University flight-control labs want a three-rotor drone for outdoor exercises. Students tune its controller, send it to hold a position by satellite, and add small instruments of their own. The same craft stands on the table at open days, so from above it must look like one smooth closed body, with no screws, vents or wires in view.

The labs buy from a catalogue and expect to run the craft for years with one technician. They already own chargers and flight packs, which the drone must take: 14.8 V, 4 Ah, 137 x 44 x 30 mm, 380 g, with an XT60 plug and a balance lead. Students change packs between flights without tools. The craft flies from short grass and may be caught in a light shower.

The maker is a small builder of teaching apparatus and will make 150 a year. Its moulding press takes nothing longer than 400 mm, and one person assembles each craft by hand.

| Need | Target or limit |
|---|---|
| Length and width, propellers turning | at most 1,100 x 1,000 mm |
| Height on the ground | at most 180 mm |
| Flying mass, without added load | at most 1.8 kg |
| Added load, at the centre of mass | 200 g |
| Hover, without added load | 15 minutes |
| Full thrust | at least twice the loaded weight |
| Turning moment about the vertical, in hover, either way | at least 0.8 N m |
| Clearance under the body, at rest | at least 20 mm |
| Landing on all feet | 1 m/s without damage |
| Pack change | no tools |

# The design

**What three rotors have to lift**

I start from a flying mass of 1.5 kg, of which the pack is 380 g. That is 14.7 N, or 4.9 N a rotor. The pack holds 14.8 x 4 = 59 Wh, and I plan to use 85% of it, so 15 minutes leaves 200 W for hovering.

A 330 mm propeller sweeps 0.0855 m². At 4.9 N its ideal power is 24 W, or 71 W for three. If a little over a third of the electrical power reaches the air, the craft draws 200 W. A 254 mm propeller would need about 200 x 330/254 = 260 W, and the flight would end before 12 minutes. I take 330 mm, at an estimated 4,400 rpm in hover. At 7,000 rpm thrust rises with the square of speed to 12.4 N, and I size each shaft for 13 N.

**Turning with only three rotors**

Three fixed rotors set lift, roll and pitch, and nothing is left for heading. A vane in the tail rotor's wash is one answer. The wash reaches about 9.7 m/s, or 57 Pa, and the side force that turns the craft, about 2.1 N, needs 0.037 m² at a lift coefficient of 1. That is a vane 110 mm deep across the whole disc, just where the tail leg must stand. I tilt the tail motor instead, 30 degrees each way about an axis along the tail.

This settles the plan. With the front hubs 560 mm apart, an equilateral triangle puts the tail hub 485 mm back and 323 mm from the centre of mass. The moment is then 4.9 x sin 30° x 0.323 = 0.79 N m, less 0.09 N m for the tail rotor's own reaction, and that is too little. At 650 mm back the lever is 433 mm and the moment 1.06 N m, or 0.97 in the worse direction. Over the discs the craft measures 980 x 890 mm. Equal rotor loads put the centre of mass 217 mm behind the front hubs, so the pack's middle lies at 218 mm.

**Motors inside thin limbs**

A limb is about 20.5 mm thick at a front mast, and 18 mm remains between its walls. A stock motor 20 mm tall would need a blister. I build the motor from a frameless set: a 28 mm stator bonded to the lower end of the mast, and a bell turning round it. The mast holds both shaft bearings. From the mount's top to the bell's underside this takes 15.3 mm.

Hover needs about 0.11 N m a rotor (three quarters of 67 W, at 461 rad/s) and 7,000 rpm about 0.28, against 0.16 rated and 0.3 peak. The bell's six spokes are a fan that draws air down through the windings. The propellers screw on against their own turning, two right-handed and one left-handed, so none fits the wrong shaft.

In the tail, a 6061 cradle carries the motor on a 5 mm stainless steel shaft. The thrust line crosses the tilt axis, so the servo mainly accelerates the moving parts. I estimate their inertia at 3.2 x 10⁻⁴ kg m². Reaching 600 degrees a second in 20 ms takes 0.17 N m, against the servo's 0.2 lasting and 0.6 peak.

The harder load is gyroscopic, estimated at 2.3 N m at most, and it mainly bends the neck. With two blades it also shakes the servo twice a turn, which is to be tested. Beside the wire slot 10.6 x 4.5 mm of metal remains, so with thrust added the stress is 2,480/35.8 = 69 MPa, without the notch at the slot's corners. The shaft sees 2.7 N m at its first bearing, about 220 MPa. The bearings sit 24.6 mm apart and take about 123 and 110 N. Lugs stop the cradle at 32 degrees.

**Skin, legs and frame**

The upper skin is about 540 x 480 mm, too long for the press. Carbon laid up by hand would screen the satellite module under the hump. Vacuum-formed PC-ABS needs only a simple tool and lets radio through, as does the mica paint. Forming asks for draft and no undercut, so the skin stops short of the curled legs. Those are sintered in PA12, as are the covers, sockets, formers and battery bay: they have ribs and hollows, and need no tools at this volume.

Each shell ends 1 mm short of the legs. From the rear belly screws to the tail joint is 275 mm, and PC-ABS grows about 75 millionths per kelvin, so a rise of 48 K uses up that seam. Half the seam would close at 24 K, and a dark belly in strong sun can warm by more than that.

The skin carries neither thrust nor landing loads. Three bought carbon tubes, 12 mm square with 1 mm walls, run from the centre to the legs. Round tube would leave each leg to be aligned by eye, while square tube sets the rotor axes. The root sockets are clamped between a 2 mm phenolic plate, which insulates where the battery leads pass, and a 2 mm aluminium plate, which also cools the speed controllers.

Landing at 1 m/s with 1.7 kg, and with the rotors still carrying the weight, leaves 0.28 J for each leg. The curled leg is an I-beam that should give about 16 mm, so the peak is 35 N. At the tail socket's mouth that makes 35 x 0.335 = 11.7 N m. The tube's section modulus is 149 mm³, which gives 79 MPa.

**Wires, assembly and service**

At full throttle power rises with the cube of speed to about 800 W, or 54 A, against the 60 A of the XT60 plug. That leaves a tenth on an estimate, so the current is to be measured. Each motor has a 30 A controller and a keyed three-pole plug beside its root socket. The plug is rated for 15 A lasting and 30 A peak, so full throttle, at 18 A a motor, is for short bursts. The tail's phase wires leave the cradle close to the tilt axis, where they move least, and are bedded in silicone.

The assembler builds the plates, sockets and power board first, then adds the bay, tubes, legs and flight controller. Finished motors go in from below, followed by the covers, lower shell, pack and upper shell. Every shell screw enters from underneath. For service the propellers come off, ten screws free the upper shell, and the boards lie open. The pack hangs in two hook-and-loop straps behind a hatch held by four pairs of magnets.

**Check against the brief**

- Length and width: met, 980 x 890 mm of 1,100 x 1,000.
- Height: met with the tail rotor upright, about 160 mm at the hump, of 180. Missed if it is left fully leaned, when a blade tip can stand about 227 mm high. Before delivery the flight controller is therefore set to bring it upright whenever the motors are disarmed, which also closes the gap at its mast.
- Mass: met on paper against 1.8 kg, to be weighed. By rough densities the model's pieces come to about 1.57 kg, 70 g over the 1.5 kg I started from. That adds under 5% to the turning moments and the landing loads.
- Added load: missed in part. The lift is there, but there is no mount. The lab must fix its instrument near the centre of mass itself. The frame needs a mount for it; where has to be worked out round pack, hatch and ground clearance, and its weight must be saved elsewhere, on top of the 70 g that the hover asks for.
- Hover: missed on paper, and to be tested. At 1.5 kg it is 15.1 minutes. At 1.57 kg the craft draws 200 x (1.57/1.5)^1.5 = 214 W, and the 50.3 Wh last 14.1 minutes, so about 70 g must come off. Even then there is no margin: 100 g more would cost over a minute.
- Full thrust: 37.2 N against 17.4 N loaded, a ratio of 2.1, to be tested.
- Turning moment: 0.97 N m in the worse direction on the hover estimates, to be tested.
- Clearance: met, about 27 mm unloaded and some 24 mm with the legs' sag, where 20 mm is asked.
- Landing: to be tested, since the 16 mm of give is an estimate.
- Pack: met. Between the stops 143 mm, less two foam buffers of 3 mm, takes its 137 mm, and the bay is 74 mm wide for its 44 mm. The hatch, straps and plug open by hand.
- Clean top: met with the tail rotor upright, with no screw, vent or wire in view. When it leans fully, a gap of about 6 mm opens beside its mast.
- Satellite hold and light shower: to be tested. The vents face down, but the boot round the tail mast is slit.
- Years of use with one technician: not shown. The flight controller and motors come out with screws and plugs, and the power board once its leads are unsoldered, but the tilting parts have no fatigue sum yet, and their wires and servo need an endurance test.

The tightest spot is the tail propeller. Tilting fast at 7,000 rpm may dip the tips by an estimated 6 to 8 mm, and a blade that hits the skin can break and throw pieces. On a mast 8 mm shorter the blades would pass 9.4 mm from the skin at full tilt, and the dip could leave as little as 1.4 mm. On this one they pass 19 mm over the skin, and 17.4 mm at full tilt, so a dip of 8 mm leaves 9.4 mm. In return the mast shows more, adds 3 g with its longer shaft and gives the servo more to swing. The dip is still the first thing to measure. The seam is the second: how warm the dark belly gets in strong sun, against its 48 K; if it comes near that, the seam must be wider. Heading also hangs on one servo, with no second one behind it. If it fails in the air, the craft turns against its command; the flight controller is set to take this as the sign and to land at once. How far the tail may lean for that has to be tested. Stuck fully leaning, it spins the craft with up to 1.06 + 0.09 = 1.15 N m, which no other rotor can counter, so the pilot must then cut the motors with the radio's kill switch, over ground kept clear of people.

**Open points**

Five points hold up the release:

- Load mount: the model that follows doesn't have it yet.
- Hover: about 70 g must be saved, and the model that follows doesn't save it yet; from which pieces is to be worked out.
- Dip of the tail's blades: to be measured.
- Landing without the servo: to be tested. For a tail stuck fully leaning, a release from the jammed servo, and a second servo or a spring that then centres the tail, must be worked out; the model has none of these.
- Fatigue of the cradle's neck, with its notch, and of the tilt shaft: to be worked out.

design.py (build123d, millimetres) builds the pieces and their assembly, and ends with product, the parts list, where each made piece names the folder of its shop programs. Its other words: bodies: what moves as one, the first standing still; joins: how the copies of a body hold; joints: a tree, each at 0 in the pose drawn; cables: drawn only; order: each copy with the way it comes from, and how far; show: about six seconds of the product at work; bends: pressed aside as the other moves; in_place: wound, tied or threaded where it sits; yearly: how many are made in a year; spec: the ratings, loads, sizes and flows of such a product; drives: what moves each axis; tools: tool points with their payload; balances: it walks, flies, swims or balances. Part 1 of 3:

FILE: design.py
"""Tri-rotor drone: a formed Y-shaped skin on a frame of three carbon spars, with a motor hidden under each mast."""

import math
from bisect import bisect
from functools import cache

from build123d import *


# ---- Layout: a Y of three limbs at 120 degrees. x runs to the nose, and the front hubs lie at x = 0.
HALF_SPAN, TAIL_LENGTH, SWEEP = 280, 650, 60
HEADINGS = (SWEEP, -SWEEP, 180)  # left arm, right arm, tail
CENTRE_X = -HALF_SPAN / math.tan(math.radians(SWEEP))
ARM_REACH = HALF_SPAN / math.sin(math.radians(SWEEP))
TAIL_REACH = TAIL_LENGTH + CENTRE_X
RIM_Z, RIM = 102, 4  # middle and height of the band round the outline
ARM_JOINT, TAIL_JOINT = 64, 110  # the curls would lock on the shell's tool: legs begin this far inboard of the masts
BLADE_ANGLES = (-22, -2, 12)

# ---- Skin. Edges are (distance along the limb from the middle of the Y, half width).
NOSE_REACH, WAIST_REACH = 124, 104  # from the middle of the Y to the edge between two limbs
ARM_FRONT_EDGE = [(130, 65), (175, 49), (225, 39), (275, 33.5), (325, 30)]
ARM_REAR_EDGE = [(115, 62.5), (175, 47.5), (225, 39), (275, 33.5), (325, 30)]
TAIL_EDGE = [(120, 60), (200, 43.5), (290, 35.5), (380, 32), (490, 30)]
BACK_LINE = [(-46, 115), (-60, 130), (-85, 146), (-145, 160), (-200, 158), (-300, 146), (-420, 134), (-540, 124)]  # (x, z)
BELLY_LINE = [(-46, 73), (-60, 52), (-85, 36), (-135, 27), (-200, 32), (-300, 48), (-420, 69), (-540, 84)]
HUMP_WIDTH = {1: 72, -1: 68}  # where the hump of back and belly has sunk to about a quarter, on its way out into the limbs
ARM_CROWN = {1: 3.3, -1: 3.1}  # fullness of the limbs above and below the rim
EDGE_ROUND = 2.5
WALL, BOND, FLARE = 1.1, 0.15, 0.2  # formed wall, glue line, draft of the rim band
LAP_PLAY = 0.5  # where the formed shells lap each other and the legs
BELLY_INSET, BELLY_LIP = WALL + LAP_PLAY + FLARE, 1.2  # the lower shell stands inside the band
SHELL_PLAY = 1  # a seam at each leg lets the shells lift off, and grow in the sun
LAP_INSET = 3.4  # spigots and formers keep clear of both rims
SEAL_T, SEAL_RUNS = 0.8, (-9, -3)  # foam tape round each spigot keeps rain out and the shells quiet

# ---- Legs: rows along the rim's middle (outboard of the mast, z, half width, crown outside, crown inside, shoulder)
FRONT_LEG = [(-35, 102, 32, 8.8, 8.8, 0.05), (0, 101.5, 29.5, 8, 8.5, 0.15), (21, 97, 28, 8, 6.5, 0.15), (35, 84, 26, 8, 3.5, 0.1),
             (39, 66, 24.5, 7.5, 2, 0), (27, 42, 22, 5, 1.6, 0), (-2, 19, 18.5, 2.8, 1.5, 0), (-33, 2.8, 14.5, 1, 1.5, 0)]
TAIL_LEG = [(-55, 103.7, 30.5, 15, 12.7, 0.2), (-5, 105, 30, 11.3, 11, 0.4), (22, 101.5, 30, 10.5, 8.5, 0.35), (41, 89, 29.5, 10.5, 5.5, 0.2),
            (48, 71, 29, 10, 4, 0), (33, 41, 27, 6.5, 2, 0), (2, 19, 23, 3.5, 1.5, 0), (-32, 2.6, 17, 1, 1.5, 0)]
LEG_WALL, TOE_RIM, TOE_SOLID, TOE_ROUND = 1.5, 2.6, 27, 5  # the solid toe takes in the ends of flange and spine
COVER_WALL, COVER_LIP, COVER_INSET = 1.1, 1.3, 0.8
COVER_WAY = 20  # a motor cover slides into its curl at this slope
COVER_SCREW = (-44, 18, 98)  # outboard, across, z of the joint face
PEG_D, PEG_Z = 3, 43  # holds the cover's foot
LAP, BULKHEAD, RIB, SIDE_RIB = 12, 2.4, 1.2, 19.3
SPINE, SPINE_START, FLANGE_W, FLANGE_T = 1.6, 20.5, 16, 1.6  # the curl is an I-beam, which springs on landing
WEB_IN, WEB_OUT, LEAD_Y = 6.4, 8.5, 14  # twin webs carry the spar's moment into the pod; air and leads pass beside them
PLUG_WAY, TAIL_WAY_Z = (6.2, 12.8), 114  # passes a motor's plug through the bulkhead
PAD_L, PAD_W, PAD_T = 14, 5, 1.5  # rubber foot

# ---- Fasteners
PILOT, TAP_CLEAR, TAP_BOSS, TAP_L = 1.7, 2.7, 6, 9.5  # for 2.2 mm thread-forming screws
FLUSH_CLEAR, FLUSH_HEAD, FLUSH_L = 2.4, 3.8, 8  # countersunk ones, in the lower shell
M25_CLEAR, BOARD_HOLE, INSERT_D, INSERT_L, INSERT_BOSS, CLINCH_HOLE, STANDOFF_L = 2.9, 2.7, 3.5, 4, 7, 4.2, 8

# ---- Motor, from the top face of its mount down; all inside the limb
MOUNT_T, MOUNT_HEAD, MOUNT_W, MOUNT_BOSS, MOUNT_FILLET = 3, 18, 14, 15, 1.7
STACK_TOP, STACK, STATOR_D, STATOR_BORE, WINDING = -5.1, 6, 28, 12, 1.8  # frameless set 2806, 12 slots, 14 poles
RING_D, RING_BORE, RING_TOP, RING_END, AIR_GAP = 33, 31.4, -4.6, -12.6, 0.25
BELL_FLOOR, BELL_END, BELL_RIM, BELL_ROOM, BELL_HUB = -13.3, -15.3, -11.3, 29.4, 8
VANES, VANE_W, VANE_TOP, VANE_ROOT = 6, 2.4, -13.2, 2  # the bell's spokes are a radial fan, which draws air down through the stator
SPIGOT_END, SPIGOT_PRESS, SPIGOT_GLUE = -9.5, 12.04, 11.96
BEARING_BORE, BEARING_D, BEARING_W, BEARING_FLANGE, BEARING_LIP, BEARING_INNER, BALL, LAND_D = 5, 10, 4, 11.6, 0.8, 7, 1.2, 6.6  # MF105ZZ
BEARING_SEAT, JOURNAL_D, LEAD_IN = 9.99, 4.99, 0.3  # outer rings are pressed into 10 N7; the shafts slide in the inner rings, with 0 to 0.013 of play
SHAFT_FLAT, SHAFT_THREAD, SHAFT_END, END_PLAY, SHOULDER_R = 1.15, 3, -17.3, 0.15, 0.15
BELL_TOP = SPIGOT_END - BEARING_LIP - END_PLAY

# ---- Masts, hubs and propellers
MAST_D, MAST_RECESS, FRONT_MAST, TAIL_MAST = 15, 11.8, 12, 28  # the tail's blades dip toward the skin when it tilts fast
DRIVER_GAP, DRIVER_T, DRIVER_FLATS = 0.4, 2.5, 14  # a thin spanner holds the shaft by its flange
# A propeller screws onto its shaft against its own turning, so that it tightens itself and fits no shaft of the other hand
STUD_D, STUD_PITCH, STUD_L, STUD_NECK, STUD_RELIEF = 6, 0.75, 6.2, 4.9, 1.2
HUB_D, HUB_T, HUB_NECK, CAP_D, CAP_T = 21, 9.5, 3.5, 14, 1.5
HUB_BORE, CAP_KNURL, CAP_TAPPED, CAP_DRILLED = 10, 10.09, 7.4, 8.6  # the cap is the hub's nut, and seats on the flange
COLLAR_D, COLLAR_T, COLLAR_BORE = 32, 1.7, 15.5
# Blade: (radius, leading edge ahead of the blade's axis, chord, thickness, angle)
# The thick root keeps the first flap mode over 70 Hz: tilting at full speed dips the tail's tips 6 to 8 mm
BLADE = [(7, 7, 13, 5, 4), (14, 9, 15, 5, 9), (24, 10, 21, 5, 14), (36, 10, 30, 4.4, 15.5), (70, 10, 27.2, 3.4, 13.5),
         (110, 9.8, 23.8, 2.2, 9.7), (161, 9.5, 19.4, 1.2, 6.8), (164, 8.8, 18, 1.2, 6.6), (165, 7.5, 15.5, 1.2, 6.5)]
FOIL = [(0, 0), (0.06, 0.52), (0.16, 0.86), (0.32, 1), (0.52, 0.86), (0.76, 0.5), (1, 0)]  # thickness along the chord
BLADE_Z, BLADE_EDGE, CAMBER = 7.4, 0.9, 0.035  # a sharper edge would not fill

# ---- Front motor mounts
FRONT_Z = 109.2
MOUNT_WEB, MOUNT_STEP, MOUNT_END, MOUNT_SCREWS = -18, -23, -53, (-39, -49)
PHASE_D, PHASE_PITCH, CHANNEL_W = 2.2, 2.3, 7.4  # three wires of 18 AWG, side by side
TRAY_FLOOR, TRAY_LIP, TRAY_START, TRAY_ENDS = -2.2, 1, -21, (-10, -3)  # a tray on the mount carries them over the magnet ring
TRAY_Y = (MOUNT_W + CHANNEL_W) / 2
TRAY_EDGE = TRAY_Y + CHANNEL_W / 2 + TRAY_LIP
OUTLET_R, OUTLETS, SHROUD_TOP = (11.5, 17.7), 6, 97.5  # the fan blows out round the bell's rim; a shroud parts this from the inlet
INLET_SLOTS, INLET_SLOT, INLET_SLOT_X = 6, (22, 2.2), -41

# ---- Tail tilt: yaw needs it, and it lies inside the tail
TILT, PIVOT_Z, PIVOT_DROP = 30, 104.5, 7.2
TAIL_Z = PIVOT_Z + PIVOT_DROP
CRADLE_TOP, CRADLE_END, CRADLE_BLOCK_W, CRADLE_FLOOR = 1.5, -27, 10, -12.2  # its neck bears the propeller's gyroscopic moment, 2.3 N m at most
GROOVE_FLOOR, WIRE_SLOT_X, WIRE_SLOT_L = -1, -11.6, 5.2
SILL_X, SILL_TOP, HOUSING_CHAMFER = -22, 0.2, 3.8  # a sill in the groove lifts the phase wires, which swing over the housing's chamfered back
PIVOT_PRESS, PIVOT_END, SHIM_T = 5.02, -63.6, 0.5
PIN_D, PIN_L, CRADLE_PIN_X, COUPLER_PIN_X = 2, 10, -22.5, -60  # spring pins fix cradle and coupler on the shaft
HOUSING_FACE, HOUSING_L, HOUSING_W, HOUSING_H = CRADLE_END - SHIM_T - BEARING_LIP, 27, 13, 13
EAR_TOP, EAR_W, LUG_TIP, LUG_GAP = -1.2, 28, -23, 17  # the cradle's edges meet the lugs at 32 degrees
HOUSING_SCREWS = [(x, y) for x in (-41, -51) for y in (11, -11)]
COUPLER_D, COUPLER_END, SPLINE_D, SPLINE_L = 10, -68.5, 5, 4  # 25-tooth servo spline
HOUSING_BACK = HOUSING_FACE - HOUSING_L
COUPLER_X = HOUSING_BACK - BEARING_LIP - END_PLAY
SERVO_L, SERVO_W, SERVO_H, SERVO_OFFSET, SERVO_PITCH, SERVO_LUG = 24, 23, 12, 5.5, 28, 1.5  # 12 mm micro servo
SERVO_FACE, FORK_END, FORK_ARM, FORK_POST, FORK_TOP = -70, -74, 4.5, 8, 3
GUARD_L, GUARD_W, GUARD_Z = 40, 4, (90.5, 92)  # a bar across the vent under the motor
BOOT_D, BOOT_OPENING, BOOT_T, BOOT_Z = 37.6, 34, 1, 117.1
BOOT_HOLE, BOOT_SLITS, BOOT_SLIT_W, BOOT_SLIT_END = 15.4, 6, 0.4, 16.7

# ---- Frame
SPAR_W, SPAR_BORE, SOCKET_W, SOCKET_BORE, SOCKET_STOP = 12, 10, 15, 12.4, 2  # square spars clock the legs, and with them the rotors' axes
GRIP, GRIP_W, GRIP_Y = 11.96, 1.2, 4  # crush ribs centre a spar in its glue, between a shoulder at each end
ROOT_START, ROOT_END, ROOT_H, ROOT_BOLTS, ROOT_BOLT_Y = 85, 125, 14.5, (92, 118), 10
ROOT_PEGS, ROOT_PEG_D, ROOT_PEG_HOLE = (89, 120), 3, 3.1
FRONT_SOCKET, TAIL_SOCKET, SOCKET_L = -55, -106, 30
SPAR_START, ARM_SPAR, TAIL_SPAR = 87.3, 179, 293
PHASE_PLUG, PHASE_PLUG_R, PHASE_PLUG_Y = (12, 5.2, 12), 109, 20  # MR30, on edge beside each root socket
PLATE_T, SPREADER_T, LIMB_W, PLATE_CORNER = 2, 2, 30, 3
PLATE_Z, SPREADER_Z = RIM_Z - ROOT_H / 2 - PLATE_T, RIM_Z + ROOT_H / 2
DECK_Z = SPREADER_Z + STANDOFF_L
ARM_FORMER, TAIL_FORMER, FORMER_W, FORMER_SCREW_Y, FORMER_NOTCH_Y = 233, 268, 8, 13, 22  # along and across the limbs
NOSE_ARCH, WAIST_ARCH, ARCH_W, ARCH_T = (-55, 62), (-212, 76), 6, 2.5  # x, and y of the screws that draw the rims together

# ---- Battery and belly
BATTERY, BATTERY_X, BATTERY_PAD, BUFFER = (137, 44, 30), -218, (134, 8, 3), (24, 40, 3)
RAIL_Y, RAIL_T = 17, 2  # the pack lies on two rails, clear of the frame's screws, between two buffers
STRAPS, STRAP_W, STRAP_T, STRAP_LAP = (-185, -228), 16, 1, 30
BAY_FRONT, BAY_W, BAY_WALL, BAY_LEDGE = -106, 74, 1.2, 7  # room for a finger on each side of pack and plug
BAY_REAR, STOP_X = (BATTERY_X + side * (BATTERY[0] / 2 + BUFFER[2]) for side in (-1, 1))
STOP_T, STOP_Z = 1.6, 60
BAY_SCREWS = [(x, side * y) for x, y in ((BAY_FRONT + 3.5, 15), (-246, 27.5)) for side in (1, -1)]
BELLY_SCREWS = [(x, side * 46) for x in (-140, -265) for side in (1, -1)]
HATCH_LAP, HATCH_R, HATCH_PLAY, NOTCH_W, NOTCH_CLEAR = 3, 7, 0.5, 22, 17
MAGNET_D, MAGNET_T, MAGNET_BOSS, MAGNET_PROUD = 5, 2, 9.6, 0.3  # 5 N a pair; they are glued in with the hatch shut
MAGNETS = [Pos(x, side * (BAY_W / 2 - 4.4), z) for x, z in ((BAY_FRONT - 4.4, 47), (BAY_REAR + 4.4, 69)) for side in (1, -1)]
PLUG, PLUG_X, PLUG_PITCH, PLUG_Z, PLUG_GRIP = (8.2, 15.6, 16), -127.5, 7.2, 54, 8.5  # XT60
PLUG_FLANGE, PLUG_SCREW_Y = (12, 34, 2.5), 12.5  # XT60E-M
USB_PORT, BALANCE_PLUG, POCKET_Y, POCKET_Z = (6, 16, 14), (4, 14.8, 8), 27, 58  # in two pockets on the pack's front stop
EYE_X, EYE_D, EYE_Z, WINDOW_D, WINDOW_T, FLOW_SENSOR = -88, 14, 44, 16, 1, (20, 20, 6)

# ---- Electronics; boards and plates are measured from the middle of the Y
ESC, ESC_START, THERMAL_PAD = (45, 24, 11), 25, 0.5
ESC_PAD_R, ESC_PAD_Y, ESC_SIGNAL_Y = 16, 3.2, 8
BOARD_T, BOARD_R = 1.6, 3
POWER_BOARD, POWER_X, INLET_X, INLET_HOLE, ESC_HOLE = (72, 54), 8, PLUG_X - CENTRE_X, 3, 2.15
POWER_HOLES = [(x, y) for x in (24, -23) for y in (22, -22)]
FC_BOARD, FC_X, FC_PITCH, GROMMET_HOLE, GROMMET_D, GROMMET_LIP = (44, 54), -53, 30.5, 4, 6, 2  # 30.5 mm stack pattern
FC_HOLES = [(a * FC_PITCH / 2, b * FC_PITCH / 2) for a in (1, -1) for b in (1, -1)]
GPS, GPS_X, GPS_Z, GPS_SCREW_X, BRACKET_T = (22, 22, 8), -87, 135, -105, 1.5
RECEIVER, RECEIVER_X = (11, 18, 3.5), 56
AERIAL_D, AERIAL_L, AERIAL_X, AERIAL_Z = 1.8, 31, 40, 53  # a quarter wave, upright in each front curl, away from metal
COAX_Y, COAX_HOLE = 24, (27.5, 98.5)
POWER_PLUGS = {"link": (-23.5, 0), "light": (-23.5, 12), "servo": (-23.5, -13)}  # JST GH, and Molex KK 254 for the servo; upright
FC_PLUGS = {"link": (17.5, 0), "gps": (-17.5, 0), "radio": (-6.5, 22.5), "usb": (6.5, 22.5), "flow": (0, -22.5)}
PLUG_H, SERVO_PLUG_H, LIGHT_PAD_X = 4.3, 13, 39.5

# ---- Tail light
LENS_X, LENS_L, LENS_W, LENS_PROUD, LENS_FLANGE = -489, 90, 8, 2.2, 2.5
LIGHT_BOARD, LIGHT_T, LIGHT_LIFT = (92, 10), 1, 5

UP = (Align.CENTER, Align.CENTER, Align.MIN)
DOWN = (Align.CENTER, Align.CENTER, Align.MAX)
CUT = Mode.SUBTRACT


# ======== The skin's surfaces

def curve(table):
    """A fair curve through (x, value) rows; it runs straight on past its ends."""
    xs, ys = zip(*sorted(table))
    h = [b - a for a, b in zip(xs, xs[1:])]
    rate = [(b - a) / d for a, b, d in zip(ys, ys[1:], h)]
    bend = [0.0] * len(xs)
    for _ in range(40):
        for k in range(1, len(h)):
            bend[k] = (6 * (rate[k] - rate[k - 1]) - h[k - 1] * bend[k - 1] - h[k] * bend[k + 1]) / (2 * (h[k - 1] + h[k]))

    def value(x):
        k = min(max(bisect(xs, x) - 1, 0), len(h) - 1)
        t = min(max(x - xs[k], 0), h[k])
        slope, change = rate[k] - h[k] * (2 * bend[k] + bend[k + 1]) / 6, (bend[k + 1] - bend[k]) / h[k]
        return ys[k] + t * (slope + t * (bend[k] / 2 + t * change / 6)) + (x - xs[k] - t) * (slope + t * (bend[k] + t * change / 2))

    return value


def turned(a, b, angle):
    c, s = math.cos(math.radians(angle)), math.sin(math.radians(angle))
    return a * c - b * s, a * s + b * c


def plan(heading, r, across=0.0):
    """x and y of a point that lies r along a limb, and across to its left."""
    a, b = turned(r, across, heading)
    return CENTRE_X + a, b


def edge_line(right, reach, left):
    """The edge between two limbs, as its reach from the middle of the Y over the distance along it."""
    rows = [turned(r, w, -SWEEP) for r, w in right] + [(reach, 0)] + [turned(r, -w, SWEEP) for r, w in left]
    return curve([(along, out) for out, along in rows])


FRONT_LINE = edge_line(ARM_FRONT_EDGE, NOSE_REACH, ARM_FRONT_EDGE)
WAIST_LINE = edge_line(ARM_REAR_EDGE, WAIST_REACH, TAIL_EDGE)


def margins(x, y):
    """How far a point of the plan lies inside the front, left and right edges."""
    waists = [turned(x - CENTRE_X, side * y, -2 * SWEEP) for side in (1, -1)]
    return [FRONT_LINE(y) - (x - CENTRE_X), *(WAIST_LINE(along) - reach for reach, along in waists)]


def swell(x, y):
    """Zero on the outline, and a lens across each limb."""
    a, b, c = margins(x, y)
    return math.sqrt(max(a * b * c / (a * b + b * c + c * a) + EDGE_ROUND, 0)) - math.sqrt(EDGE_ROUND)


HUMP = {side: curve([(x, (side * (z - RIM_Z) - RIM / 2) / swell(x, 0) - ARM_CROWN[side]) for x, z in line])
        for side, line in ((1, BACK_LINE), (-1, BELLY_LINE))}


def slopes(x, y, side):
    return [(skin(x + a, y + b, side) - skin(x - a, y - b, side)) / 0.02 for a, b in ((0.01, 0), (0, 0.01))]


def skin(x, y, side, depth=0.0):
    """Height of the upper (side 1) or lower (side -1) skin, or of the surface that lies depth inside it."""
    if depth:
        return skin(x, y, side) - side * depth * math.hypot(1, *slopes(x, y, side))
    t = (y / HUMP_WIDTH[side]) ** 2
    return RIM_Z + side * (RIM / 2 + swell(x, y) * (ARM_CROWN[side] + HUMP[side](x) * math.exp(-0.5 * t - 0.8 * t * t)))


def on_belly(x, y):
    """A place on the lower skin, with z pointing out of it."""
    return Location(Plane((x, y, skin(x, y, -1)), z_dir=(*slopes(x, y, -1), -1)))


def edge_across(heading, r, hand):
    """Where the outline lies to one hand of a limb's axis."""
    inside, outside = 0.0, hand * 130.0
    for _ in range(42):
        middle = (inside + outside) / 2
        inside, outside = (middle, outside) if min(margins(*plan(heading, r, middle))) > 0 else (inside, middle)
    return inside


ACROSS = [0, 0.1, 0.2, 0.31, 0.42, 0.53, 0.64, 0.74, 0.83, 0.9, 0.95, 0.98, 1]
SHELL_ENDS = {SWEEP: ARM_REACH - ARM_JOINT, 180: TAIL_REACH - TAIL_JOINT}


def ribs(heading, length, part, side, depth, inset):
    """Left and right rows of points on a skin, from a limb's axis to inset short of its edge. At the root (part 0) they lean back to the middle of the Y."""
    rows = []
    for hand in (1, -1):
        root = (NOSE_REACH if heading == SWEEP and hand < 0 else WAIST_REACH) * math.cos(math.radians(SWEEP))
        r = root + (length - root) * part
        a, b = Vector(plan(heading, length * part)), Vector(plan(heading, r, edge_across(heading, r, hand)))
        b -= (b - a).normalized() * inset
        rows.append([Vector(p.X, p.Y, skin(p.X, p.Y, side, depth)) for p in (a + (b - a) * u for u in ACROSS)])
    return rows


def skirt(row, z, flare=FLARE):
    """The end, at height z, of the drafted skirt at a row's edge."""
    out = row[-1] - row[0]
    return Vector(row[-1].X, row[-1].Y, z) + Vector(out.X, out.Y).normalized() * flare


def smooth(points):
    return Edge.make_spline(points, parameters=list(range(len(points))))


def section(first, second, between=((), ())):
    """A closed section of two surfaces, each a left and a right row, with corners between their edges."""
    edges = []
    for a, b, corners in zip(first, second, between):
        corners = [a[-1], *corners, b[-1]]
        edges += [smooth(a), *(Edge.make_line(p, q) for p, q in zip(corners, corners[1:])), smooth(b)]
    return Wire(edges)


def three_limbs(section_at, beyond=0.0, count=22):
    """One solid of the three limbs, each lofted through section_at(heading, length, part)."""
    faces = []
    for heading, length in SHELL_ENDS.items():
        wires = [section_at(heading, length + beyond, k / count) for k in range(count + 1)]
        limb = [*Shell.make_loft(wires).faces(), Face(wires[-1])]
        faces += limb + [face.mirror(Plane.XZ) for face in limb if heading == SWEEP]
    return Solid(Shell(faces)).fix()


def shell(side, inset, rim_end):
    def section_at(*place):
        outer, inner = ribs(*place, side, 0, inset), ribs(*place, side, WALL, inset + WALL)
        return section(outer, inner, [(skirt(a, rim_end), skirt(b, rim_end)) for a, b in zip(outer, inner)])

    return three_limbs(section_at, -SHELL_PLAY)


def over_belly(depth, front, rear, half):
    """What lies above a strip of the lower skin, depth inside it."""
    count, wires = round((front - rear) / 12), []
    for k in range(count + 1):
        x = front + (rear - front) * k / count
        row = [Vector(x, half * j / 6, skin(x, half * j / 6, -1, depth)) for j in range(-6, 7)]
        corners = [row[-1], Vector(x, half, RIM_Z), Vector(x, -half, RIM_Z), row[0]]
        wires.append(Wire([smooth(row), *(Edge.make_line(p, q) for p, q in zip(corners, corners[1:]))]))
    return Solid.make_loft(wires)


class Leg:
    """A leg's surfaces, about its mast: x runs outboard, z from the floor, and run is measured along the rim from the shell's end."""

    def __init__(self, heading, joint, rows):
        reach, first = SHELL_ENDS[heading], []
        for step in (-LAP, 0, LAP):
            x, y = plan(heading, reach + step)
            first.append((step - joint, RIM_Z, edge_across(heading, reach + step, 1), skin(x, y, 1) - RIM_Z - RIM / 2, RIM_Z - RIM / 2 - skin(x, y, -1), 0))
        rows, runs = first + rows, [-LAP]
        for a, b in zip(rows, rows[1:]):
            runs.append(runs[-1] + math.dist(a[:2], b[:2]))
        self.joint, self.length = joint, runs[-1]
        self.x, self.z, self.half, outside, inside, self.shoulder = (curve(list(zip(runs, column))) for column in zip(*rows))
        self.crown = {1: outside, -1: inside}
        self.lens = {side: curve({u: (side * (skin(*plan(heading, reach, abs(u) * self.half(0)), side) - RIM_Z) - RIM / 2) / self.crown[side](0)
                                  for t in ACROSS for u in (t, -t)}.items()) for side in (1, -1)}
        peg_run = min((k / 4 for k in range(4 * round(self.length))), key=lambda run: abs(self.z(run) - PEG_Z))
        along, rise = turned(1, 0, COVER_WAY)
        self.peg = Plane((self.x(peg_run), 0, self.z(peg_run)), z_dir=(along, 0, rise))
        self.foot = self.x(self.length) + 1.5 + PAD_W / 2

    def band(self, run):
        """Half the height of the rim band, which thins toward the toe."""
        return (RIM - (RIM - TOE_RIM) * max(1 - (self.length - run) / 90, 0) ** 2) / 2

    def at(self, run, across, out):
        way = Vector(self.x(run + 0.1) - self.x(run), 0, (self.z(run + 0.1) - self.z(run)) * min(max(run - 4, 0) / 26, 1)).normalized()
        return Vector(self.x(run) - out * way.Z, across, self.z(run) + out * way.X)

    def width(self, run):
        return self.half(run) - TOE_ROUND * max(1 - (self.length - run) / 10, 0) ** 3

    def ribs(self, run, side, depth, inset, lip=0.0):
        """Left and right rows of points on the outer (side 1) or inner face of the leg; lip is the height of a cover's edge."""
        half = self.width(run) - (COVER_INSET if lip else 0)
        height = lambda v: lip + (self.crown[side](run) - lip) * self.lens[side](v / half) * (1 + self.shoulder(run) * (v / half) ** 2)
        row = [(v, height(v) - depth * math.hypot(1, (height(v) - height(v - 0.01)) / 0.01)) for v in (u * (self.width(run) - inset) for u in ACROSS)]
        return [[self.at(run, hand * v, side * (self.band(run) + h)) for v, h in row] for hand in (1, -1)]

    def loft(self, section_at, start, end):
        toe = [self.length - d for d in (10, 7, 4.5, 2.5, 1, 0) if self.length - d <= end]
        last = toe[0] if toe else end
        count = max(round((last - start) / 6), 3)
        return Solid.make_loft([section_at(run) for run in [start + (last - start) * k / count for k in range(count + 1)] + toe[1:]])

    def outer(self, depth, past, start, end):
        """The silver side and its rim band as a solid, depth inside the skin; it ends past the band."""
        def section_at(run):
            left, right = self.ribs(run, 1, depth, depth)
            corners = [left[-1], *(self.at(run, row[-1].Y, -self.band(run) - past) for row in (left, right)), right[-1]]
            return Wire([smooth(right[:0:-1] + left), *(Edge.make_line(p, q) for p, q in zip(corners, corners[1:]))])

        return self.loft(section_at, start, end)

    def room(self, above, below, inset, start, end, lip=0.0):
        """What lies so deep inside the outer and the inner face."""
        def section_at(run):
            top, low = ((right[:0:-1] + left) for left, right in (self.ribs(run, 1, above, inset), self.ribs(run, -1, below, inset, lip)))
            return Wire([smooth(top), Edge.make_line(top[-1], low[-1]), smooth(low[::-1]), Edge.make_line(low[0], top[0])])

        return self.loft(section_at, start, end)

    def flange(self, start, end):
        """A strip along the middle of the curl, just inside the cover."""
        def section_at(run):
            near, far = ((right[:0:-1] + left) for left, right in (self.ribs(run, -1, COVER_WALL + depth, self.width(run) - FLANGE_W / 2, COVER_LIP) for depth in (0.3, 0.6 + FLANGE_T)))
            return Wire([smooth(near), Edge.make_line(near[-1], far[-1]), smooth(far[::-1]), Edge.make_line(far[0], near[0])])

        return self.loft(section_at, start, end)

    def cover(self):
        """The dark wall that closes the pod and the curl."""
        def section_at(run):
            outer, inner = ((right[:0:-1] + left) for left, right in (self.ribs(run, -1, 0, COVER_INSET, COVER_LIP), self.ribs(run, -1, COVER_WALL, COVER_INSET + 1.6, COVER_LIP)))
            left, right = ([outer[k], self.at(run, outer[k].Y, -self.band(run) - 0.1), inner[k]] for k in (-1, 0))
            lines = [[Edge.make_line(p, q) for p, q in zip(corners, corners[1:])] for corners in (left, right[::-1])]
            return Wire([smooth(outer), *lines[0], smooth(inner[::-1]), *lines[1]])

        return self.loft(section_at, 0.3, self.length)


FRONT, REAR = Leg(SWEEP, ARM_JOINT, FRONT_LEG), Leg(180, TAIL_JOINT, TAIL_LEG)
CENTRE = Pos(CENTRE_X, 0)
LIMBS = [CENTRE * Rot(0, 0, heading) for heading in HEADINGS]
LEGS = [limb * Pos(reach, 0) for limb, reach in zip(LIMBS, (ARM_REACH, ARM_REACH, TAIL_REACH))]
BAY_BOSSES = [on_belly(x, y) for x, y in BELLY_SCREWS]
FORMER_BOSSES = [[on_belly(*plan(heading, r, side * FORMER_SCREW_Y)) for side in (1, -1)] for heading, r in zip(HEADINGS, (ARM_FORMER, ARM_FORMER, TAIL_FORMER))]
ARCH_BOSSES = {arch: [on_belly(arch[0], side * arch[1]) for side in (1, -1)] for arch in (NOSE_ARCH, WAIST_ARCH)}
SHELL_SCREWS = BAY_BOSSES + [place for pair in (*FORMER_BOSSES, *ARCH_BOSSES.values()) for place in pair]
BAY_X, BAY_L = (BAY_FRONT + BAY_REAR) / 2, BAY_FRONT - BAY_REAR
HATCH_L, HATCH_W = BAY_L + 2 * HATCH_LAP, BAY_W + 2 * HATCH_LAP
BAY_STRIP = (EYE_X + 16, BAY_REAR - 14, BAY_W / 2 + 14)
LENS_STRIP = (LENS_X + LENS_L / 2 + 8, LENS_X - LENS_L / 2 - 8, 10)
KEEL_SLOPE = math.degrees(math.atan(slopes(LENS_X, 0, -1)[0]))
LIGHT_SEAT = Pos(LENS_X, 0, skin(LENS_X, 0, -1)) * Rot(0, -KEEL_SLOPE, 0) * Pos(0, 0, LIGHT_LIFT)


def block(x0, x1, y0, y1, z0, z1):
    return Solid.make_box(abs(x1 - x0), abs(y1 - y0), abs(z1 - z0), Plane((min(x0, x1), min(y0, y1), min(z0, z1))))


def post(d, z0, z1, place=Location()):
    return Solid.make_cylinder(d / 2, abs(z1 - z0), Plane.XY.offset(min(z0, z1))).moved(place)


def rod(d, x0, x1, y=0.0, z=0.0):
    return Solid.make_cylinder(d / 2, abs(x1 - x0), Plane((min(x0, x1), y, z), z_dir=(1, 0, 0)))


def turned_part(profile, inside=()):
    """A piece revolved about z from its (radius, z) corners."""
    with BuildPart() as p:
        with BuildSketch(Plane.XZ):
            Polygon(*profile, *inside, align=None)
        revolve(axis=Axis.Z)
    return p.part


def spar_seat(depth):
    """The room for a spar's end, along x from its shoulder to the mouth, which has a lead-in."""
    wall, rib = SOCKET_BORE / 2, GRIP / 2
    with BuildPart() as ribs:
        with BuildSketch(Plane.XZ.offset(GRIP_Y), Plane.XZ.offset(-GRIP_Y)):
            Polygon((-1, wall + 1), (-1, rib), (depth - 5, rib), (depth - 2, wall + 0.05), (depth - 2, wall + 1), align=None)
        extrude(amount=GRIP_W / 2, both=True)
    with BuildPart() as p:
        with BuildSketch(Plane.YZ):
            Rectangle(SOCKET_BORE, SOCKET_BORE)
        extrude(amount=depth)
        with BuildSketch(Plane.YZ.offset(depth - 1)):
            Rectangle(SOCKET_BORE, SOCKET_BORE)
        extrude(amount=1.2, taper=-20)
        add([ribs.part.rotate(Axis.X, 90 * k) for k in range(4)], mode=CUT)
        add(rod(SPAR_BORE - 2, -5, 1))
    return p.part


# ======== Shells, legs and covers

def make_upper_shell():
    with BuildPart() as p:
        add(shell(1, 0, RIM_Z - RIM / 2))
    return p.part


def make_lower_shell():
    r, mouth = FLUSH_CLEAR / 2, FLUSH_HEAD / 2 + 0.05
    hole = turned_part([(0, -3), (r, -3), (r, r - mouth), (mouth + 1, 1), (0, 1)])
    with BuildPart() as p:
        add(shell(-1, BELLY_INSET, RIM_Z + BELLY_LIP))
        with BuildSketch():
            with Locations((BAY_X, 0)):
                RectangleRounded(HATCH_L, HATCH_W, HATCH_R)
            with Locations((EYE_X, 0)):
                Circle(EYE_D / 2)
            with Locations((LENS_X, 0)):
                SlotOverall(LENS_L, LENS_W)
        extrude(amount=PLATE_Z, mode=CUT)
        add([hole.moved(place) for place in SHELL_SCREWS], mode=CUT)
    return p.part


def both_sides(x0, x1, y0, y1, z0):
    """A left and a right rib, from z0 up into the leg's wall."""
    return [block(x0, x1, side * y0, side * y1, z0, 130) for side in (1, -1)]


def leg_body(leg, socket, fittings, ways):
    """What all legs have: the silver wall, ribs, the spar's socket, the spigot for the shells, the cover's seats and the foot. ways: (y, z, width, height) of the leads' openings."""
    joint, (screw_x, screw_y, screw_z), face = -leg.joint, COVER_SCREW, 0.8 + BULKHEAD
    tube = block(socket, socket - SOCKET_L, -SOCKET_W / 2, SOCKET_W / 2, RIM_Z - SOCKET_W / 2, RIM_Z + SOCKET_W / 2)
    seat, spigot = spar_seat(SOCKET_L - SOCKET_STOP).moved(Pos(socket - SOCKET_STOP, 0, RIM_Z) * Rot(0, 0, 180)), WALL + LAP_PLAY
    webs = both_sides(socket - 0.5, joint - LAP - 0.5, WEB_IN, WEB_OUT, RIM_Z - 1)
    screws = [Pos(screw_x, side * screw_y) for side in (1, -1)]
    with BuildPart() as inside:
        add([*webs, *fittings, *both_sides(screw_x, 36, SIDE_RIB - RIB / 2, SIDE_RIB + RIB / 2, 85)])
        add([block(SPINE_START, 70, -SPINE / 2, SPINE / 2, 25, 130), block(-15, 30, -SPINE / 2, SPINE / 2, 0, 45), post(PEG_D + 3.6, 1, 16, Location(leg.peg))])
        add([block(SPINE_START, SPINE_START + SPINE, -SIDE_RIB, SIDE_RIB, 85, 130), leg.flange(leg.joint + 15, leg.length - 25) - block(SPINE_START + 0.5, -70, -20, 20, 70, 130)])
        add([post(TAP_BOSS, screw_z, 130, place) for place in screws])
        add([post(TAP_BOSS + 2.2, 80, screw_z, place) for place in screws], mode=CUT)
        add(leg.room(LEG_WALL / 2, COVER_WALL + 0.6, LAP_INSET + 0.6, 1.8, leg.length - 12, COVER_LIP), mode=Mode.INTERSECT)
    with BuildPart() as hollow:
        add(leg.room(spigot + RIB, spigot + RIB, LAP_INSET + RIB, -LAP - 1, 0.8))
        add(webs, mode=CUT)
    with BuildPart() as p:
        add(leg.outer(0, 0, 0, leg.length))
        add(leg.outer(LEG_WALL, 1, face + 0.5, leg.length - TOE_SOLID), mode=CUT)
        add(inside.part)
        add(leg.room(spigot, spigot, LAP_INSET, -LAP, 1) - hollow.part)
        add(leg.room(WALL, WALL + BOND, LAP_INSET - 0.4, 0.4, face))
        add(tube)
        with BuildSketch(Plane.XY.offset(PAD_T)):
            with Locations((leg.foot, 0)):
                SlotOverall(PAD_L, PAD_W, rotation=90)
        extrude(amount=2.2)
        add(block(-50, 0, -30, 30, -5, PAD_T), mode=CUT)
        add(seat, mode=CUT)
        with BuildSketch(Plane.YZ.offset(joint - 1)):
            for y, z, *size in ways:
                with Locations((y, z)):
                    RectangleRounded(*size, 1.5)
        extrude(amount=socket - joint + 1, mode=CUT)
        add([post(PEG_D + 0.6, -8, 7, Location(leg.peg)), *(post(PILOT, screw_z - 1, screw_z + TAP_L - 0.7, place) for place in screws)], mode=CUT)
    return p.part


def insert_hole(x, y, z):
    return [post(INSERT_D, z - 1, z + INSERT_L, Pos(x, y)), post(M25_CLEAR, z, z + INSERT_L + 2, Pos(x, y))]


def make_front_leg():
    seat, floor = FRONT_Z - MOUNT_T, FRONT_Z + 0.1
    seat_start, rail = MOUNT_STEP - 0.4, MOUNT_W / 2 + 0.3
    fittings = [post(COLLAR_D + 3.5, FRONT_Z - BOND - RIB, 130), block(seat_start, seat_start - 2, -rail - 0.5, rail + 0.5, seat, 130),
                *both_sides(seat_start - 0.5, FRONT_SOCKET - 1, rail, WEB_OUT, seat - 1.5), block(seat_start - 1, -ARM_JOINT, -1, 1, seat + 0.5, 130),
                *both_sides(COVER_SCREW[0], -ARM_JOINT, SIDE_RIB - RIB / 2, SIDE_RIB + RIB / 2, COVER_SCREW[2] + 0.5), block(FRONT_SOCKET - 0.3, FRONT_SOCKET - 2.3, -SIDE_RIB, SIDE_RIB, RIM_Z - 3, 130),
                *(post(INSERT_BOSS, seat, 130, Pos(x, 0)) for x in MOUNT_SCREWS), *(block(x - 0.8, x + 0.8, -SIDE_RIB, SIDE_RIB, seat + 0.8, 130) for x in (seat_start - 1, *MOUNT_SCREWS))]
    with BuildPart() as p:
        add(leg_body(FRONT, FRONT_SOCKET, fittings, [(WEB_OUT + 0.3 + PLUG_WAY[0] / 2, RIM_Z, *PLUG_WAY), (-LEAD_Y, RIM_Z + 0.5, 6.5, 9)]))
        add([post(COLLAR_D + 0.6, FRONT_Z - BOND, 130), post(MOUNT_HEAD + 0.8, seat, 130)], mode=CUT)
        add(block(0, MOUNT_STEP - 0.3, -MOUNT_HEAD / 2 + 0.5, MOUNT_HEAD / 2 - 0.5, seat, floor + 0.2), mode=CUT)
        add([block(3, MOUNT_STEP - 0.2, 0, TRAY_EDGE + 0.4, seat, floor + 0.1), block(MOUNT_STEP, MOUNT_STEP - 10, rail - 0.2, TRAY_EDGE, seat - 2, floor)], mode=CUT)  # tray and phase wires
        add([hole for x in MOUNT_SCREWS for hole in insert_hole(x, 0, seat)], mode=CUT)
        for side in (1, -1):  # the aerial's lead runs outside the rib, clear of the motor
            add([rod(3.2, -ARM_JOINT - 1, -ARM_JOINT + 5, side * COAX_Y, RIM_Z), post(3.6, -2, 2, Pos(COAX_HOLE[0], side * SIDE_RIB, COAX_HOLE[1]) * Rot(90, 0, 0))], mode=CUT)
    return p.part


def light_room():
    return block(-TAIL_JOINT + 0.2, -TAIL_JOINT - LAP - 1, -8.5, 8.5, 70, RIM_Z - SOCKET_W / 2 - 1)


def make_tail_leg():
    seat, over = PIVOT_Z + EAR_TOP, PIVOT_Z + HOUSING_H / 2 + 0.8
    fittings = [post(BOOT_D + 3, BOOT_Z - 1, 130), *(post(INSERT_BOSS, seat, 130, Pos(x, y)) for x, y in HOUSING_SCREWS),
                *both_sides(TAIL_SOCKET - 1, -38, WEB_IN, WEB_OUT, over), *both_sides(TAIL_SOCKET - 1, SERVO_FACE - SERVO_L - 3, WEB_IN, WEB_OUT, RIM_Z - 1),
                *both_sides(-TAIL_JOINT, COVER_SCREW[0], 23, 23 + RIB, 85),
                *(rib for x, y in HOUSING_SCREWS[::2] for rib in both_sides(x - 0.8, x + 0.8, y, 23.5, seat + 0.5))]
    with BuildPart() as p:
        add(leg_body(REAR, TAIL_SOCKET, fittings, [(0, TAIL_WAY_Z, PLUG_WAY[1] - 0.2, PLUG_WAY[0]), *((side * LEAD_Y, RIM_Z + 0.5, 6.5, 9) for side in (1, -1))]))
        add(post(BOOT_D + 0.2, BOOT_Z - 2.2, BOOT_Z))  # a level seat for the boot
        add([post(BOOT_D + 0.6, BOOT_Z, 130), post(BOOT_OPENING, BOOT_Z - 3, 130), block(-14, -22, -10, 10, BOOT_Z - 3, BOOT_Z + 0.2)], mode=CUT)
        add(light_room(), mode=CUT)
        add([hole for x, y in HOUSING_SCREWS for hole in insert_hole(x, y, seat)], mode=CUT)
    return p.part


def lap_seal(leg):
    with BuildPart() as p:
        add(leg.room(WALL + LAP_PLAY - SEAL_T, WALL + LAP_PLAY - SEAL_T, LAP_INSET - SEAL_T, *SEAL_RUNS))
        add(leg.room(WALL + LAP_PLAY, WALL + LAP_PLAY, LAP_INSET, -LAP, 1), mode=CUT)
        if leg is REAR:
            add(light_room(), mode=CUT)
    return p.part


def cover_body(leg, vents, fittings=()):
    screw_x, screw_y, screw_z = COVER_SCREW
    screws = [Pos(screw_x, side * screw_y) for side in (1, -1)]
    with BuildPart() as inside:
        add([*fittings, post(PEG_D, -12, 6, Location(leg.peg)), *(post(TAP_BOSS + 1, 80, screw_z, place) for place in screws)])
        add(leg.room(LEG_WALL, COVER_WALL / 2, LAP_INSET + 0.6, 2, leg.length - 12, COVER_LIP), mode=Mode.INTERSECT)
    with BuildPart() as p:
        add(leg.cover())
        add(inside.part)
        add([hole for place in screws for hole in (post(4.7, 80, screw_z - 1.5, place), post(TAP_CLEAR, 80, screw_z + 1, place))], mode=CUT)
        extrude(Pos(0, 0, 80) * vents, amount=20, mode=CUT)
    return p.part


def make_front_motor_cover():
    inner, outer = OUTLET_R
    with BuildSketch() as vents:
        Circle(outer)
        Circle(inner, mode=CUT)
        with PolarLocations(outer, OUTLETS):
            Rectangle(outer, 2, mode=CUT)
        Circle(4.5)  # room for the bell's nut
        with Locations((INLET_SLOT_X, 0)):
            with GridLocations(0, 2 * INLET_SLOT[1], 1, INLET_SLOTS):
                SlotOverall(*INLET_SLOT)
    shroud = (post(2 * (outer + 0.2 + RIB), 80, SHROUD_TOP) - post(2 * (outer + 0.2), 80, SHROUD_TOP)) & block(-30, -6, -20, 20, 80, 130)
    return cover_body(FRONT, vents.sketch, [shroud])


def make_tail_motor_cover():
    with BuildSketch() as vent:  # the bell's rim dips into it at full tilt
        Circle(RING_D / 2 + 1.2)
    cover = cover_body(REAR, vent.sketch)
    with BuildPart() as p:
        add(cover)
        add(block(-GUARD_L / 2, GUARD_L / 2, -GUARD_W / 2, GUARD_W / 2, *GUARD_Z))
    return p.part


def make_foot_pad():
    with BuildPart() as p:
        with BuildSketch():
            SlotOverall(PAD_L, PAD_W, rotation=90)
        extrude(amount=PAD_T)
    return p.part


COLLAR_OUTSIDE = [(COLLAR_D / 2, 0), (COLLAR_D / 2, COLLAR_T - 0.6), (COLLAR_D / 2 - 0.6, COLLAR_T)]


def make_collar():
    return turned_part(COLLAR_OUTSIDE, [(COLLAR_BORE / 2, COLLAR_T), (COLLAR_BORE / 2, 0)])


def make_boot():
    """A splash guard; the leaning mast folds its flaps aside."""
    with BuildPart() as p:
        with BuildSketch():
            Circle(BOOT_D / 2)
            Circle(BOOT_HOLE / 2, mode=CUT)
            with PolarLocations(BOOT_SLIT_END / 2, BOOT_SLITS, start_angle=90):
                Rectangle(BOOT_SLIT_END, BOOT_SLIT_W, mode=CUT)
        extrude(amount=BOOT_T)
    return p.part


def make_tail_lens():
    with BuildPart() as flange:
        with BuildSketch(Plane.XY.offset(60)):
            with Locations((LENS_X, 0)):
                RectangleRounded(LENS_L + 2 * LENS_FLANGE, LENS_W + 2 * LENS_FLANGE, 3)
        extrude(amount=40)
        add(over_belly(WALL + BOND, *LENS_STRIP), mode=Mode.INTERSECT)
    with BuildPart() as p:
        with BuildSketch(Plane.XY.offset(60)):
            with Locations((LENS_X, 0)):
                SlotOverall(LENS_L - 0.6, LENS_W - 0.6)
        extrude(amount=39)
        add(over_belly(-LENS_PROUD, *LENS_STRIP), mode=Mode.INTERSECT)
        add(flange.part)
        add(block(-60, 60, -10, 10, 0, 40).moved(LIGHT_SEAT), mode=CUT)
        add(block(-LENS_L / 2 + 3, LENS_L / 2 - 3, -10, 10, -1.9, 1).moved(LIGHT_SEAT), mode=CUT)  # room for the diodes
    return p.part


# ======== Frame and battery bay

def y_outline(nose, waist):
    """A plate's outline, with three limbs out to the root sockets. nose, waist: the left half's corners ahead of the arm and behind it."""
    half, (sine, cosine) = LIMB_W / 2, turned(1, 0, SWEEP)[::-1]
    on_arm = lambda y, across: turned((y - across * cosine) / sine, across, SWEEP)
    left = [*nose, on_arm(nose[-1][1] if nose else ROOT_BOLT_Y + half, -half), turned(ROOT_END, -half, SWEEP), turned(ROOT_END, half, SWEEP), on_arm(waist[0][1], half), *waist, (-ROOT_END, half)]
    with BuildSketch() as s:
        Polygon(*left, *((x, -y) for x, y in left[::-1]), align=None)
        fillet(s.vertices(), PLATE_CORNER)
    return s.sketch


ROOT_HOLES = [turned(r, side * ROOT_BOLT_Y, heading) for heading in HEADINGS for r in ROOT_BOLTS for side in (1, -1)]
PEG_HOLES = [turned(r, 0, heading) for heading in HEADINGS for r in ROOT_PEGS]
STANDOFFS = POWER_HOLES + [(FC_X + x, y) for x, y in FC_HOLES] + [(GPS_SCREW_X, side * ROOT_BOLT_Y) for side in (1, -1)]
STRAP_Y = BATTERY[1] / 2 + STRAP_T / 2


def make_centre_plate():
    outline = y_outline([(66, 20)], [(-90, 33), (-104, LIMB_W / 2)])
    with BuildPart() as p:
        with BuildSketch():
            add(outline)
            with Locations(*ROOT_HOLES):
                Circle(M25_CLEAR / 2, mode=CUT)
            with Locations(*PEG_HOLES):
                Circle(ROOT_PEG_HOLE / 2, mode=CUT)
            with Locations(*((x - CENTRE_X, y) for x, y in BAY_SCREWS)):
                Circle(TAP_CLEAR / 2, mode=CUT)
            with Locations(*((x - CENTRE_X, side * STRAP_Y) for x in STRAPS for side in (1, -1))):
                SlotOverall(STRAP_W + 4, 3, mode=CUT)
            with Locations((PLUG_X - CENTRE_X, 0)):
                SlotOverall(PLUG_PITCH + 7, 7, rotation=90, mode=CUT)
            with Locations((0, 0), (-44, 0)):
                Circle(12, mode=CUT)
        extrude(amount=PLATE_T)
    return p.part


def make_spreader_plate():
    outline = y_outline([], [(-28, 27), (-35, 20.5), (-73, 20.5), (-80, LIMB_W / 2)])
    with BuildPart() as p:
        with BuildSketch():
            add(outline)
            with Locations(*ROOT_HOLES, *STANDOFFS):
                Circle(CLINCH_HOLE / 2, mode=CUT)
            with Locations((INLET_X, 0)):
                RectangleRounded(18, 26, 6, mode=CUT)  # 7 mm clear of the battery's leads
            with PolarLocations(ESC_PAD_R + 0.5, 3, start_angle=SWEEP):
                with Locations((0, 2)):
                    SlotOverall(20, 8, rotation=90, mode=CUT)  # the speed controllers' leads
        extrude(amount=SPREADER_T)
    return p.part


def make_root_socket():
    bolts, (length, width, _) = [(r, side * ROOT_BOLT_Y) for r in ROOT_BOLTS for side in (1, -1)], PHASE_PLUG
    seat, low = spar_seat(ROOT_END - SPAR_START).moved(Pos(SPAR_START, 0)), -ROOT_H / 2
    peg = turned_part([(0, low - 1.8), (ROOT_PEG_D / 2 - 0.4, low - 1.8), (ROOT_PEG_D / 2, low - 1.4), (ROOT_PEG_D / 2, low + 0.5), (0, low + 0.5)])
    with BuildPart() as p:
        with BuildSketch():
            with Locations(((ROOT_START + ROOT_END) / 2, 0)):
                Rectangle(ROOT_END - ROOT_START, SOCKET_W)
            with Locations(*bolts):
                Circle(3.5)
                Circle(M25_CLEAR / 2 + 0.05, mode=CUT)
        extrude(amount=ROOT_H / 2, both=True)
        add([peg.moved(Pos(r, 0)) for r in ROOT_PEGS])
        with BuildSketch(Plane.YZ.offset(PHASE_PLUG_R - 2)):  # a clip for the speed controller's half of the phase plug
            near, far, floor = PHASE_PLUG_Y - width / 2 - 0.1, PHASE_PLUG_Y + width / 2 + 0.1, -PHASE_PLUG[2] / 2
            Polygon((SOCKET_W / 2 - 0.5, low), (far + RIB, low), (far + RIB, 2), (far, 2), (far, floor), (near, floor), (near, 2), (near - RIB, 2),
                    (near - RIB, low + 2), (SOCKET_W / 2 - 0.5, low + 2), align=None)
        extrude(amount=4 - length)
        add(seat, mode=CUT)
    return p.part

def former(k, r, over):
    """It is bonded into the upper shell, straddles the spar and takes two of the lower shell's screws. It lies along x, from the middle of the Y. over: room above the spar."""
    heading, back = HEADINGS[k], LIMBS[k].inverse()

    def slab(depth, inset, start, end):
        places = [(heading, along, 1) for along in (start, (start + end) / 2, end)]
        return Solid.make_loft([section(ribs(*place, 1, depth, inset), ribs(*place, -1, depth, inset)) for place in places]).moved(back)

    start, end, bosses = r - FORMER_W / 2, r + FORMER_W / 2, [back * place for place in FORMER_BOSSES[k]]
    with BuildPart() as pockets:
        add(slab(WALL + BOND + RIB, LAP_INSET + RIB, start - 1, end + 1))
        add([block(r - 0.8, r + 0.8, -50, 50, 50, 150), *(post(TAP_BOSS, -FLUSH_L - 1.8, 0, place) for place in bosses)], mode=CUT)
    with BuildPart() as p:
        add(slab(WALL + BOND, LAP_INSET, start, end))
        add(pockets.part, mode=CUT)
        with BuildSketch(Plane.YZ.offset(r)):  # open below, so that the shell lifts off spar and leads
            with Locations((0, RIM_Z + SPAR_W / 2 + over - 30)):
                RectangleRounded(SPAR_W + 2, 60, 1.5)
            with Locations((FORMER_NOTCH_Y, RIM_Z - 24.5), (-FORMER_NOTCH_Y, RIM_Z - 24.5)):
                SlotCenterToCenter(50, 7, rotation=90)
        extrude(amount=FORMER_W, both=True, mode=CUT)
        add([post(PILOT, -FLUSH_L - 0.8, 0, place) for place in bosses], mode=CUT)
    return p.part


def make_arm_former():
    return former(0, ARM_FORMER, 1)


def make_tail_former():
    return former(2, TAIL_FORMER, 3.5)


def arch(place):
    """It is bonded across the upper shell, and the lower shell is screwed to its feet."""
    (x, y), bosses = place, ARCH_BOSSES[place]

    def slab(above, below, half, ends):
        wires = []
        for along in (ends[0], sum(ends) / 2, ends[1]):
            top, low = ([Vector(along, half * j / 10, skin(along, half * j / 10, side, depth)) for j in range(-10, 11)] for side, depth in ((1, above), (-1, below)))
            wires.append(Wire([smooth(top), Edge.make_line(top[-1], low[-1]), smooth(low[::-1]), Edge.make_line(low[0], top[0])]))
        return Solid.make_loft(wires)

    with BuildPart() as p:
        add([block(x - ARCH_W / 2, x + ARCH_W / 2, -100, 100, 0, 200) - slab(WALL + BOND + ARCH_T, -3, y - 1, (x - ARCH_W, x + ARCH_W)) - block(x - 9, x + 9, 1.5 - y, y - 1.5, -1, RIM_Z),
             *(post(TAP_BOSS, -FLUSH_L - 1.8, 3, boss) for boss in bosses)])
        add(slab(WALL + BOND, WALL + BOND, y + 4, (x - 12, x + 5)), mode=Mode.INTERSECT)
        add([post(PILOT, -FLUSH_L - 0.8, 0, boss) for boss in bosses], mode=CUT)
    return p.part


def make_nose_arch():
    return arch(NOSE_ARCH)


def make_waist_arch():
    return arch(WAIST_ARCH)


SOCKET_SEAT = PLUG_Z + PLUG_FLANGE[2]
USB_PLACE, BALANCE_PLACE = (Pos(STOP_X + STOP_T + size[0] / 2, side * POCKET_Y, POCKET_Z) for size, side in ((USB_PORT, 1), (BALANCE_PLUG, -1)))


def make_battery_bay():
    (socket_l, socket_w, _), (flange_l, flange_w, _), half = PLUG, PLUG_FLANGE, BAY_W / 2 + BAY_WALL / 2
    with BuildPart() as ledge:
        with BuildSketch():
            with Locations((BAY_X, 0)):
                RectangleRounded(BAY_L + 2 * BAY_LEDGE, BAY_W + 2 * BAY_LEDGE, 10)
        extrude(amount=PLATE_Z)
        add(over_belly(WALL + BOND + BAY_WALL, *BAY_STRIP), mode=CUT)
    with BuildPart() as p:
        with BuildSketch():
            with Locations((BAY_X, 0)):
                RectangleRounded(BAY_L + 2 * BAY_WALL, BAY_W + 2 * BAY_WALL, 4 + BAY_WALL)
        extrude(amount=PLATE_Z)
        add(ledge.part)
        add([post(TAP_BOSS, -FLUSH_L - 1.8, 0, place) for place in BAY_BOSSES])
        add([block(BAY_FRONT, EYE_X + 11, -11, 11, EYE_Z - 2, EYE_Z), post(WINDOW_D + 2, 0, EYE_Z - 1, Pos(EYE_X, 0))])
        add(over_belly(WALL + BOND, *BAY_STRIP), mode=Mode.INTERSECT)
        with BuildSketch():
            with Locations((BAY_X, 0)):
                RectangleRounded(BAY_L, BAY_W, 4)
        extrude(amount=PLATE_Z, mode=CUT)
        with BuildSketch(Plane.XZ):  # windows in the side walls
            for x, low in ((-167, 56), (-197, 58), (-226, 63)):
                with Locations((x, (low + 86) / 2)):
                    RectangleRounded(24, 86 - low, 6)
        extrude(amount=BAY_W / 2 + BAY_WALL + 0.5, both=True, mode=CUT)
        add([post(TAP_BOSS, PLATE_Z - TAP_L, PLATE_Z, Pos(x, y)) for x, y in BAY_SCREWS])
        add(block(STOP_X, STOP_X + STOP_T, -half, half, STOP_Z, PLATE_Z))
        for side, (x, y) in zip((1, -1), BAY_SCREWS[2:]):  # the pack's rails, and webs from the side walls to the rear screws
            add(block(BAY_REAR - 0.5, STOP_X + 0.5, side * (RAIL_Y - BATTERY_PAD[1] / 2), side * (RAIL_Y + BATTERY_PAD[1] / 2), PLATE_Z - RAIL_T, PLATE_Z))
            add([block(x - 1, x + 1, y, side * half, PLATE_Z - TAP_L + 0.5, PLATE_Z), block(x - 2.5, x + 2.5, side * RAIL_Y, side * half, PLATE_Z - RAIL_T, PLATE_Z)])
        with BuildSketch(Plane.XZ.offset(PLUG_SCREW_Y), Plane.XZ.offset(-PLUG_SCREW_Y)):  # two ribs back the stop, and bring the socket down to the hand
            Polygon((STOP_X + 0.5, PLATE_Z), (STOP_X + 0.5, STOP_Z), (PLUG_X + 3, STOP_Z), (BAY_FRONT + 0.5, PLATE_Z - 10), (BAY_FRONT + 0.5, PLATE_Z), align=None)
        extrude(amount=STOP_T / 2, both=True)
        add(block(PLUG_X - flange_l / 2, PLUG_X + flange_l / 2, -flange_w / 2, flange_w / 2, SOCKET_SEAT, SOCKET_SEAT + 4))
        add([post(TAP_BOSS, SOCKET_SEAT, SOCKET_SEAT + TAP_L, Pos(PLUG_X, side * PLUG_SCREW_Y)) for side in (1, -1)])
        add(block(PLUG_X + socket_l / 2 + 0.25, PLUG_X - socket_l / 2 - 0.25, -socket_w / 2 - 0.25, socket_w / 2 + 0.25, PLUG_Z, PLATE_Z), mode=CUT)
        for place, (length, width, height), play in ((USB_PLACE, USB_PORT, 0.2), (BALANCE_PLACE, BALANCE_PLUG, -0.04)):
            add(block(-length / 2 - 0.5, length / 2 + play + RIB, -width / 2 - play - RIB, width / 2 + play + RIB, 3, height + RIB).moved(place))
            add(block(-length / 2, length / 2 + play, -width / 2 - play, width / 2 + play, 0, height).moved(place), mode=CUT)
        add(block(-USB_PORT[0] / 2, USB_PORT[0] / 2, -5, 5, 0, USB_PORT[2] + 2).moved(USB_PLACE), mode=CUT)  # its lead
        add([post(EYE_D, 0, EYE_Z, Pos(EYE_X, 0)), post(WINDOW_D + 0.5, EYE_Z - WINDOW_T, EYE_Z + 1, Pos(EYE_X, 0))], mode=CUT)
        add([post(MAGNET_BOSS, MAGNET_PROUD, MAGNET_T + 1.5, place) for place in MAGNETS])
        add([post(MAGNET_D + 0.3, 0, MAGNET_T + 0.15, place) for place in MAGNETS], mode=CUT)
        add([post(PILOT, PLATE_Z + PLATE_T - TAP_L - 0.8, PLATE_Z, Pos(x, y)) for x, y in BAY_SCREWS] + [post(PILOT, -FLUSH_L - 0.8, 0, place) for place in BAY_BOSSES], mode=CUT)
        add([post(PILOT, PLUG_Z, PLUG_Z + TAP_L + 0.8, Pos(PLUG_X, side * PLUG_SCREW_Y)) for side in (1, -1)], mode=CUT)
    return p.part


def make_battery_hatch():
    """A magnet at each corner draws it into its recess, however it is laid on."""
    with BuildPart() as p:
        with BuildSketch():
            with Locations((BAY_X, 0)):
                RectangleRounded(HATCH_L - 2 * HATCH_PLAY, HATCH_W - 2 * HATCH_PLAY, HATCH_R - HATCH_PLAY)
            with Locations((-170, 0)):
                with GridLocations(0, 6, 1, 5):
                    SlotOverall(36, 2.5, mode=CUT)  # air inlet
            with Locations((BAY_FRONT, 0)):
                RectangleRounded(2 * NOTCH_CLEAR, NOTCH_W, 7, mode=CUT)  # for a fingertip
        extrude(amount=PLATE_Z)
        add(over_belly(WALL, *BAY_STRIP), mode=CUT)
        add([post(MAGNET_D + 2.6, -20, -MAGNET_PROUD, place) for place in MAGNETS])
        add([post(MAGNET_D + 0.3, -MAGNET_T - 0.15, 0, place) for place in MAGNETS], mode=CUT)
        add(over_belly(0, *BAY_STRIP), mode=Mode.INTERSECT)
    return p.part


def make_battery_pad():
    return brick(BATTERY_PAD, 2)


def make_battery_buffer():
    return brick(BUFFER, 3)


def make_sensor_window():
    with BuildPart() as p:
        Cylinder(WINDOW_D / 2, WINDOW_T, align=UP)
    return p.part
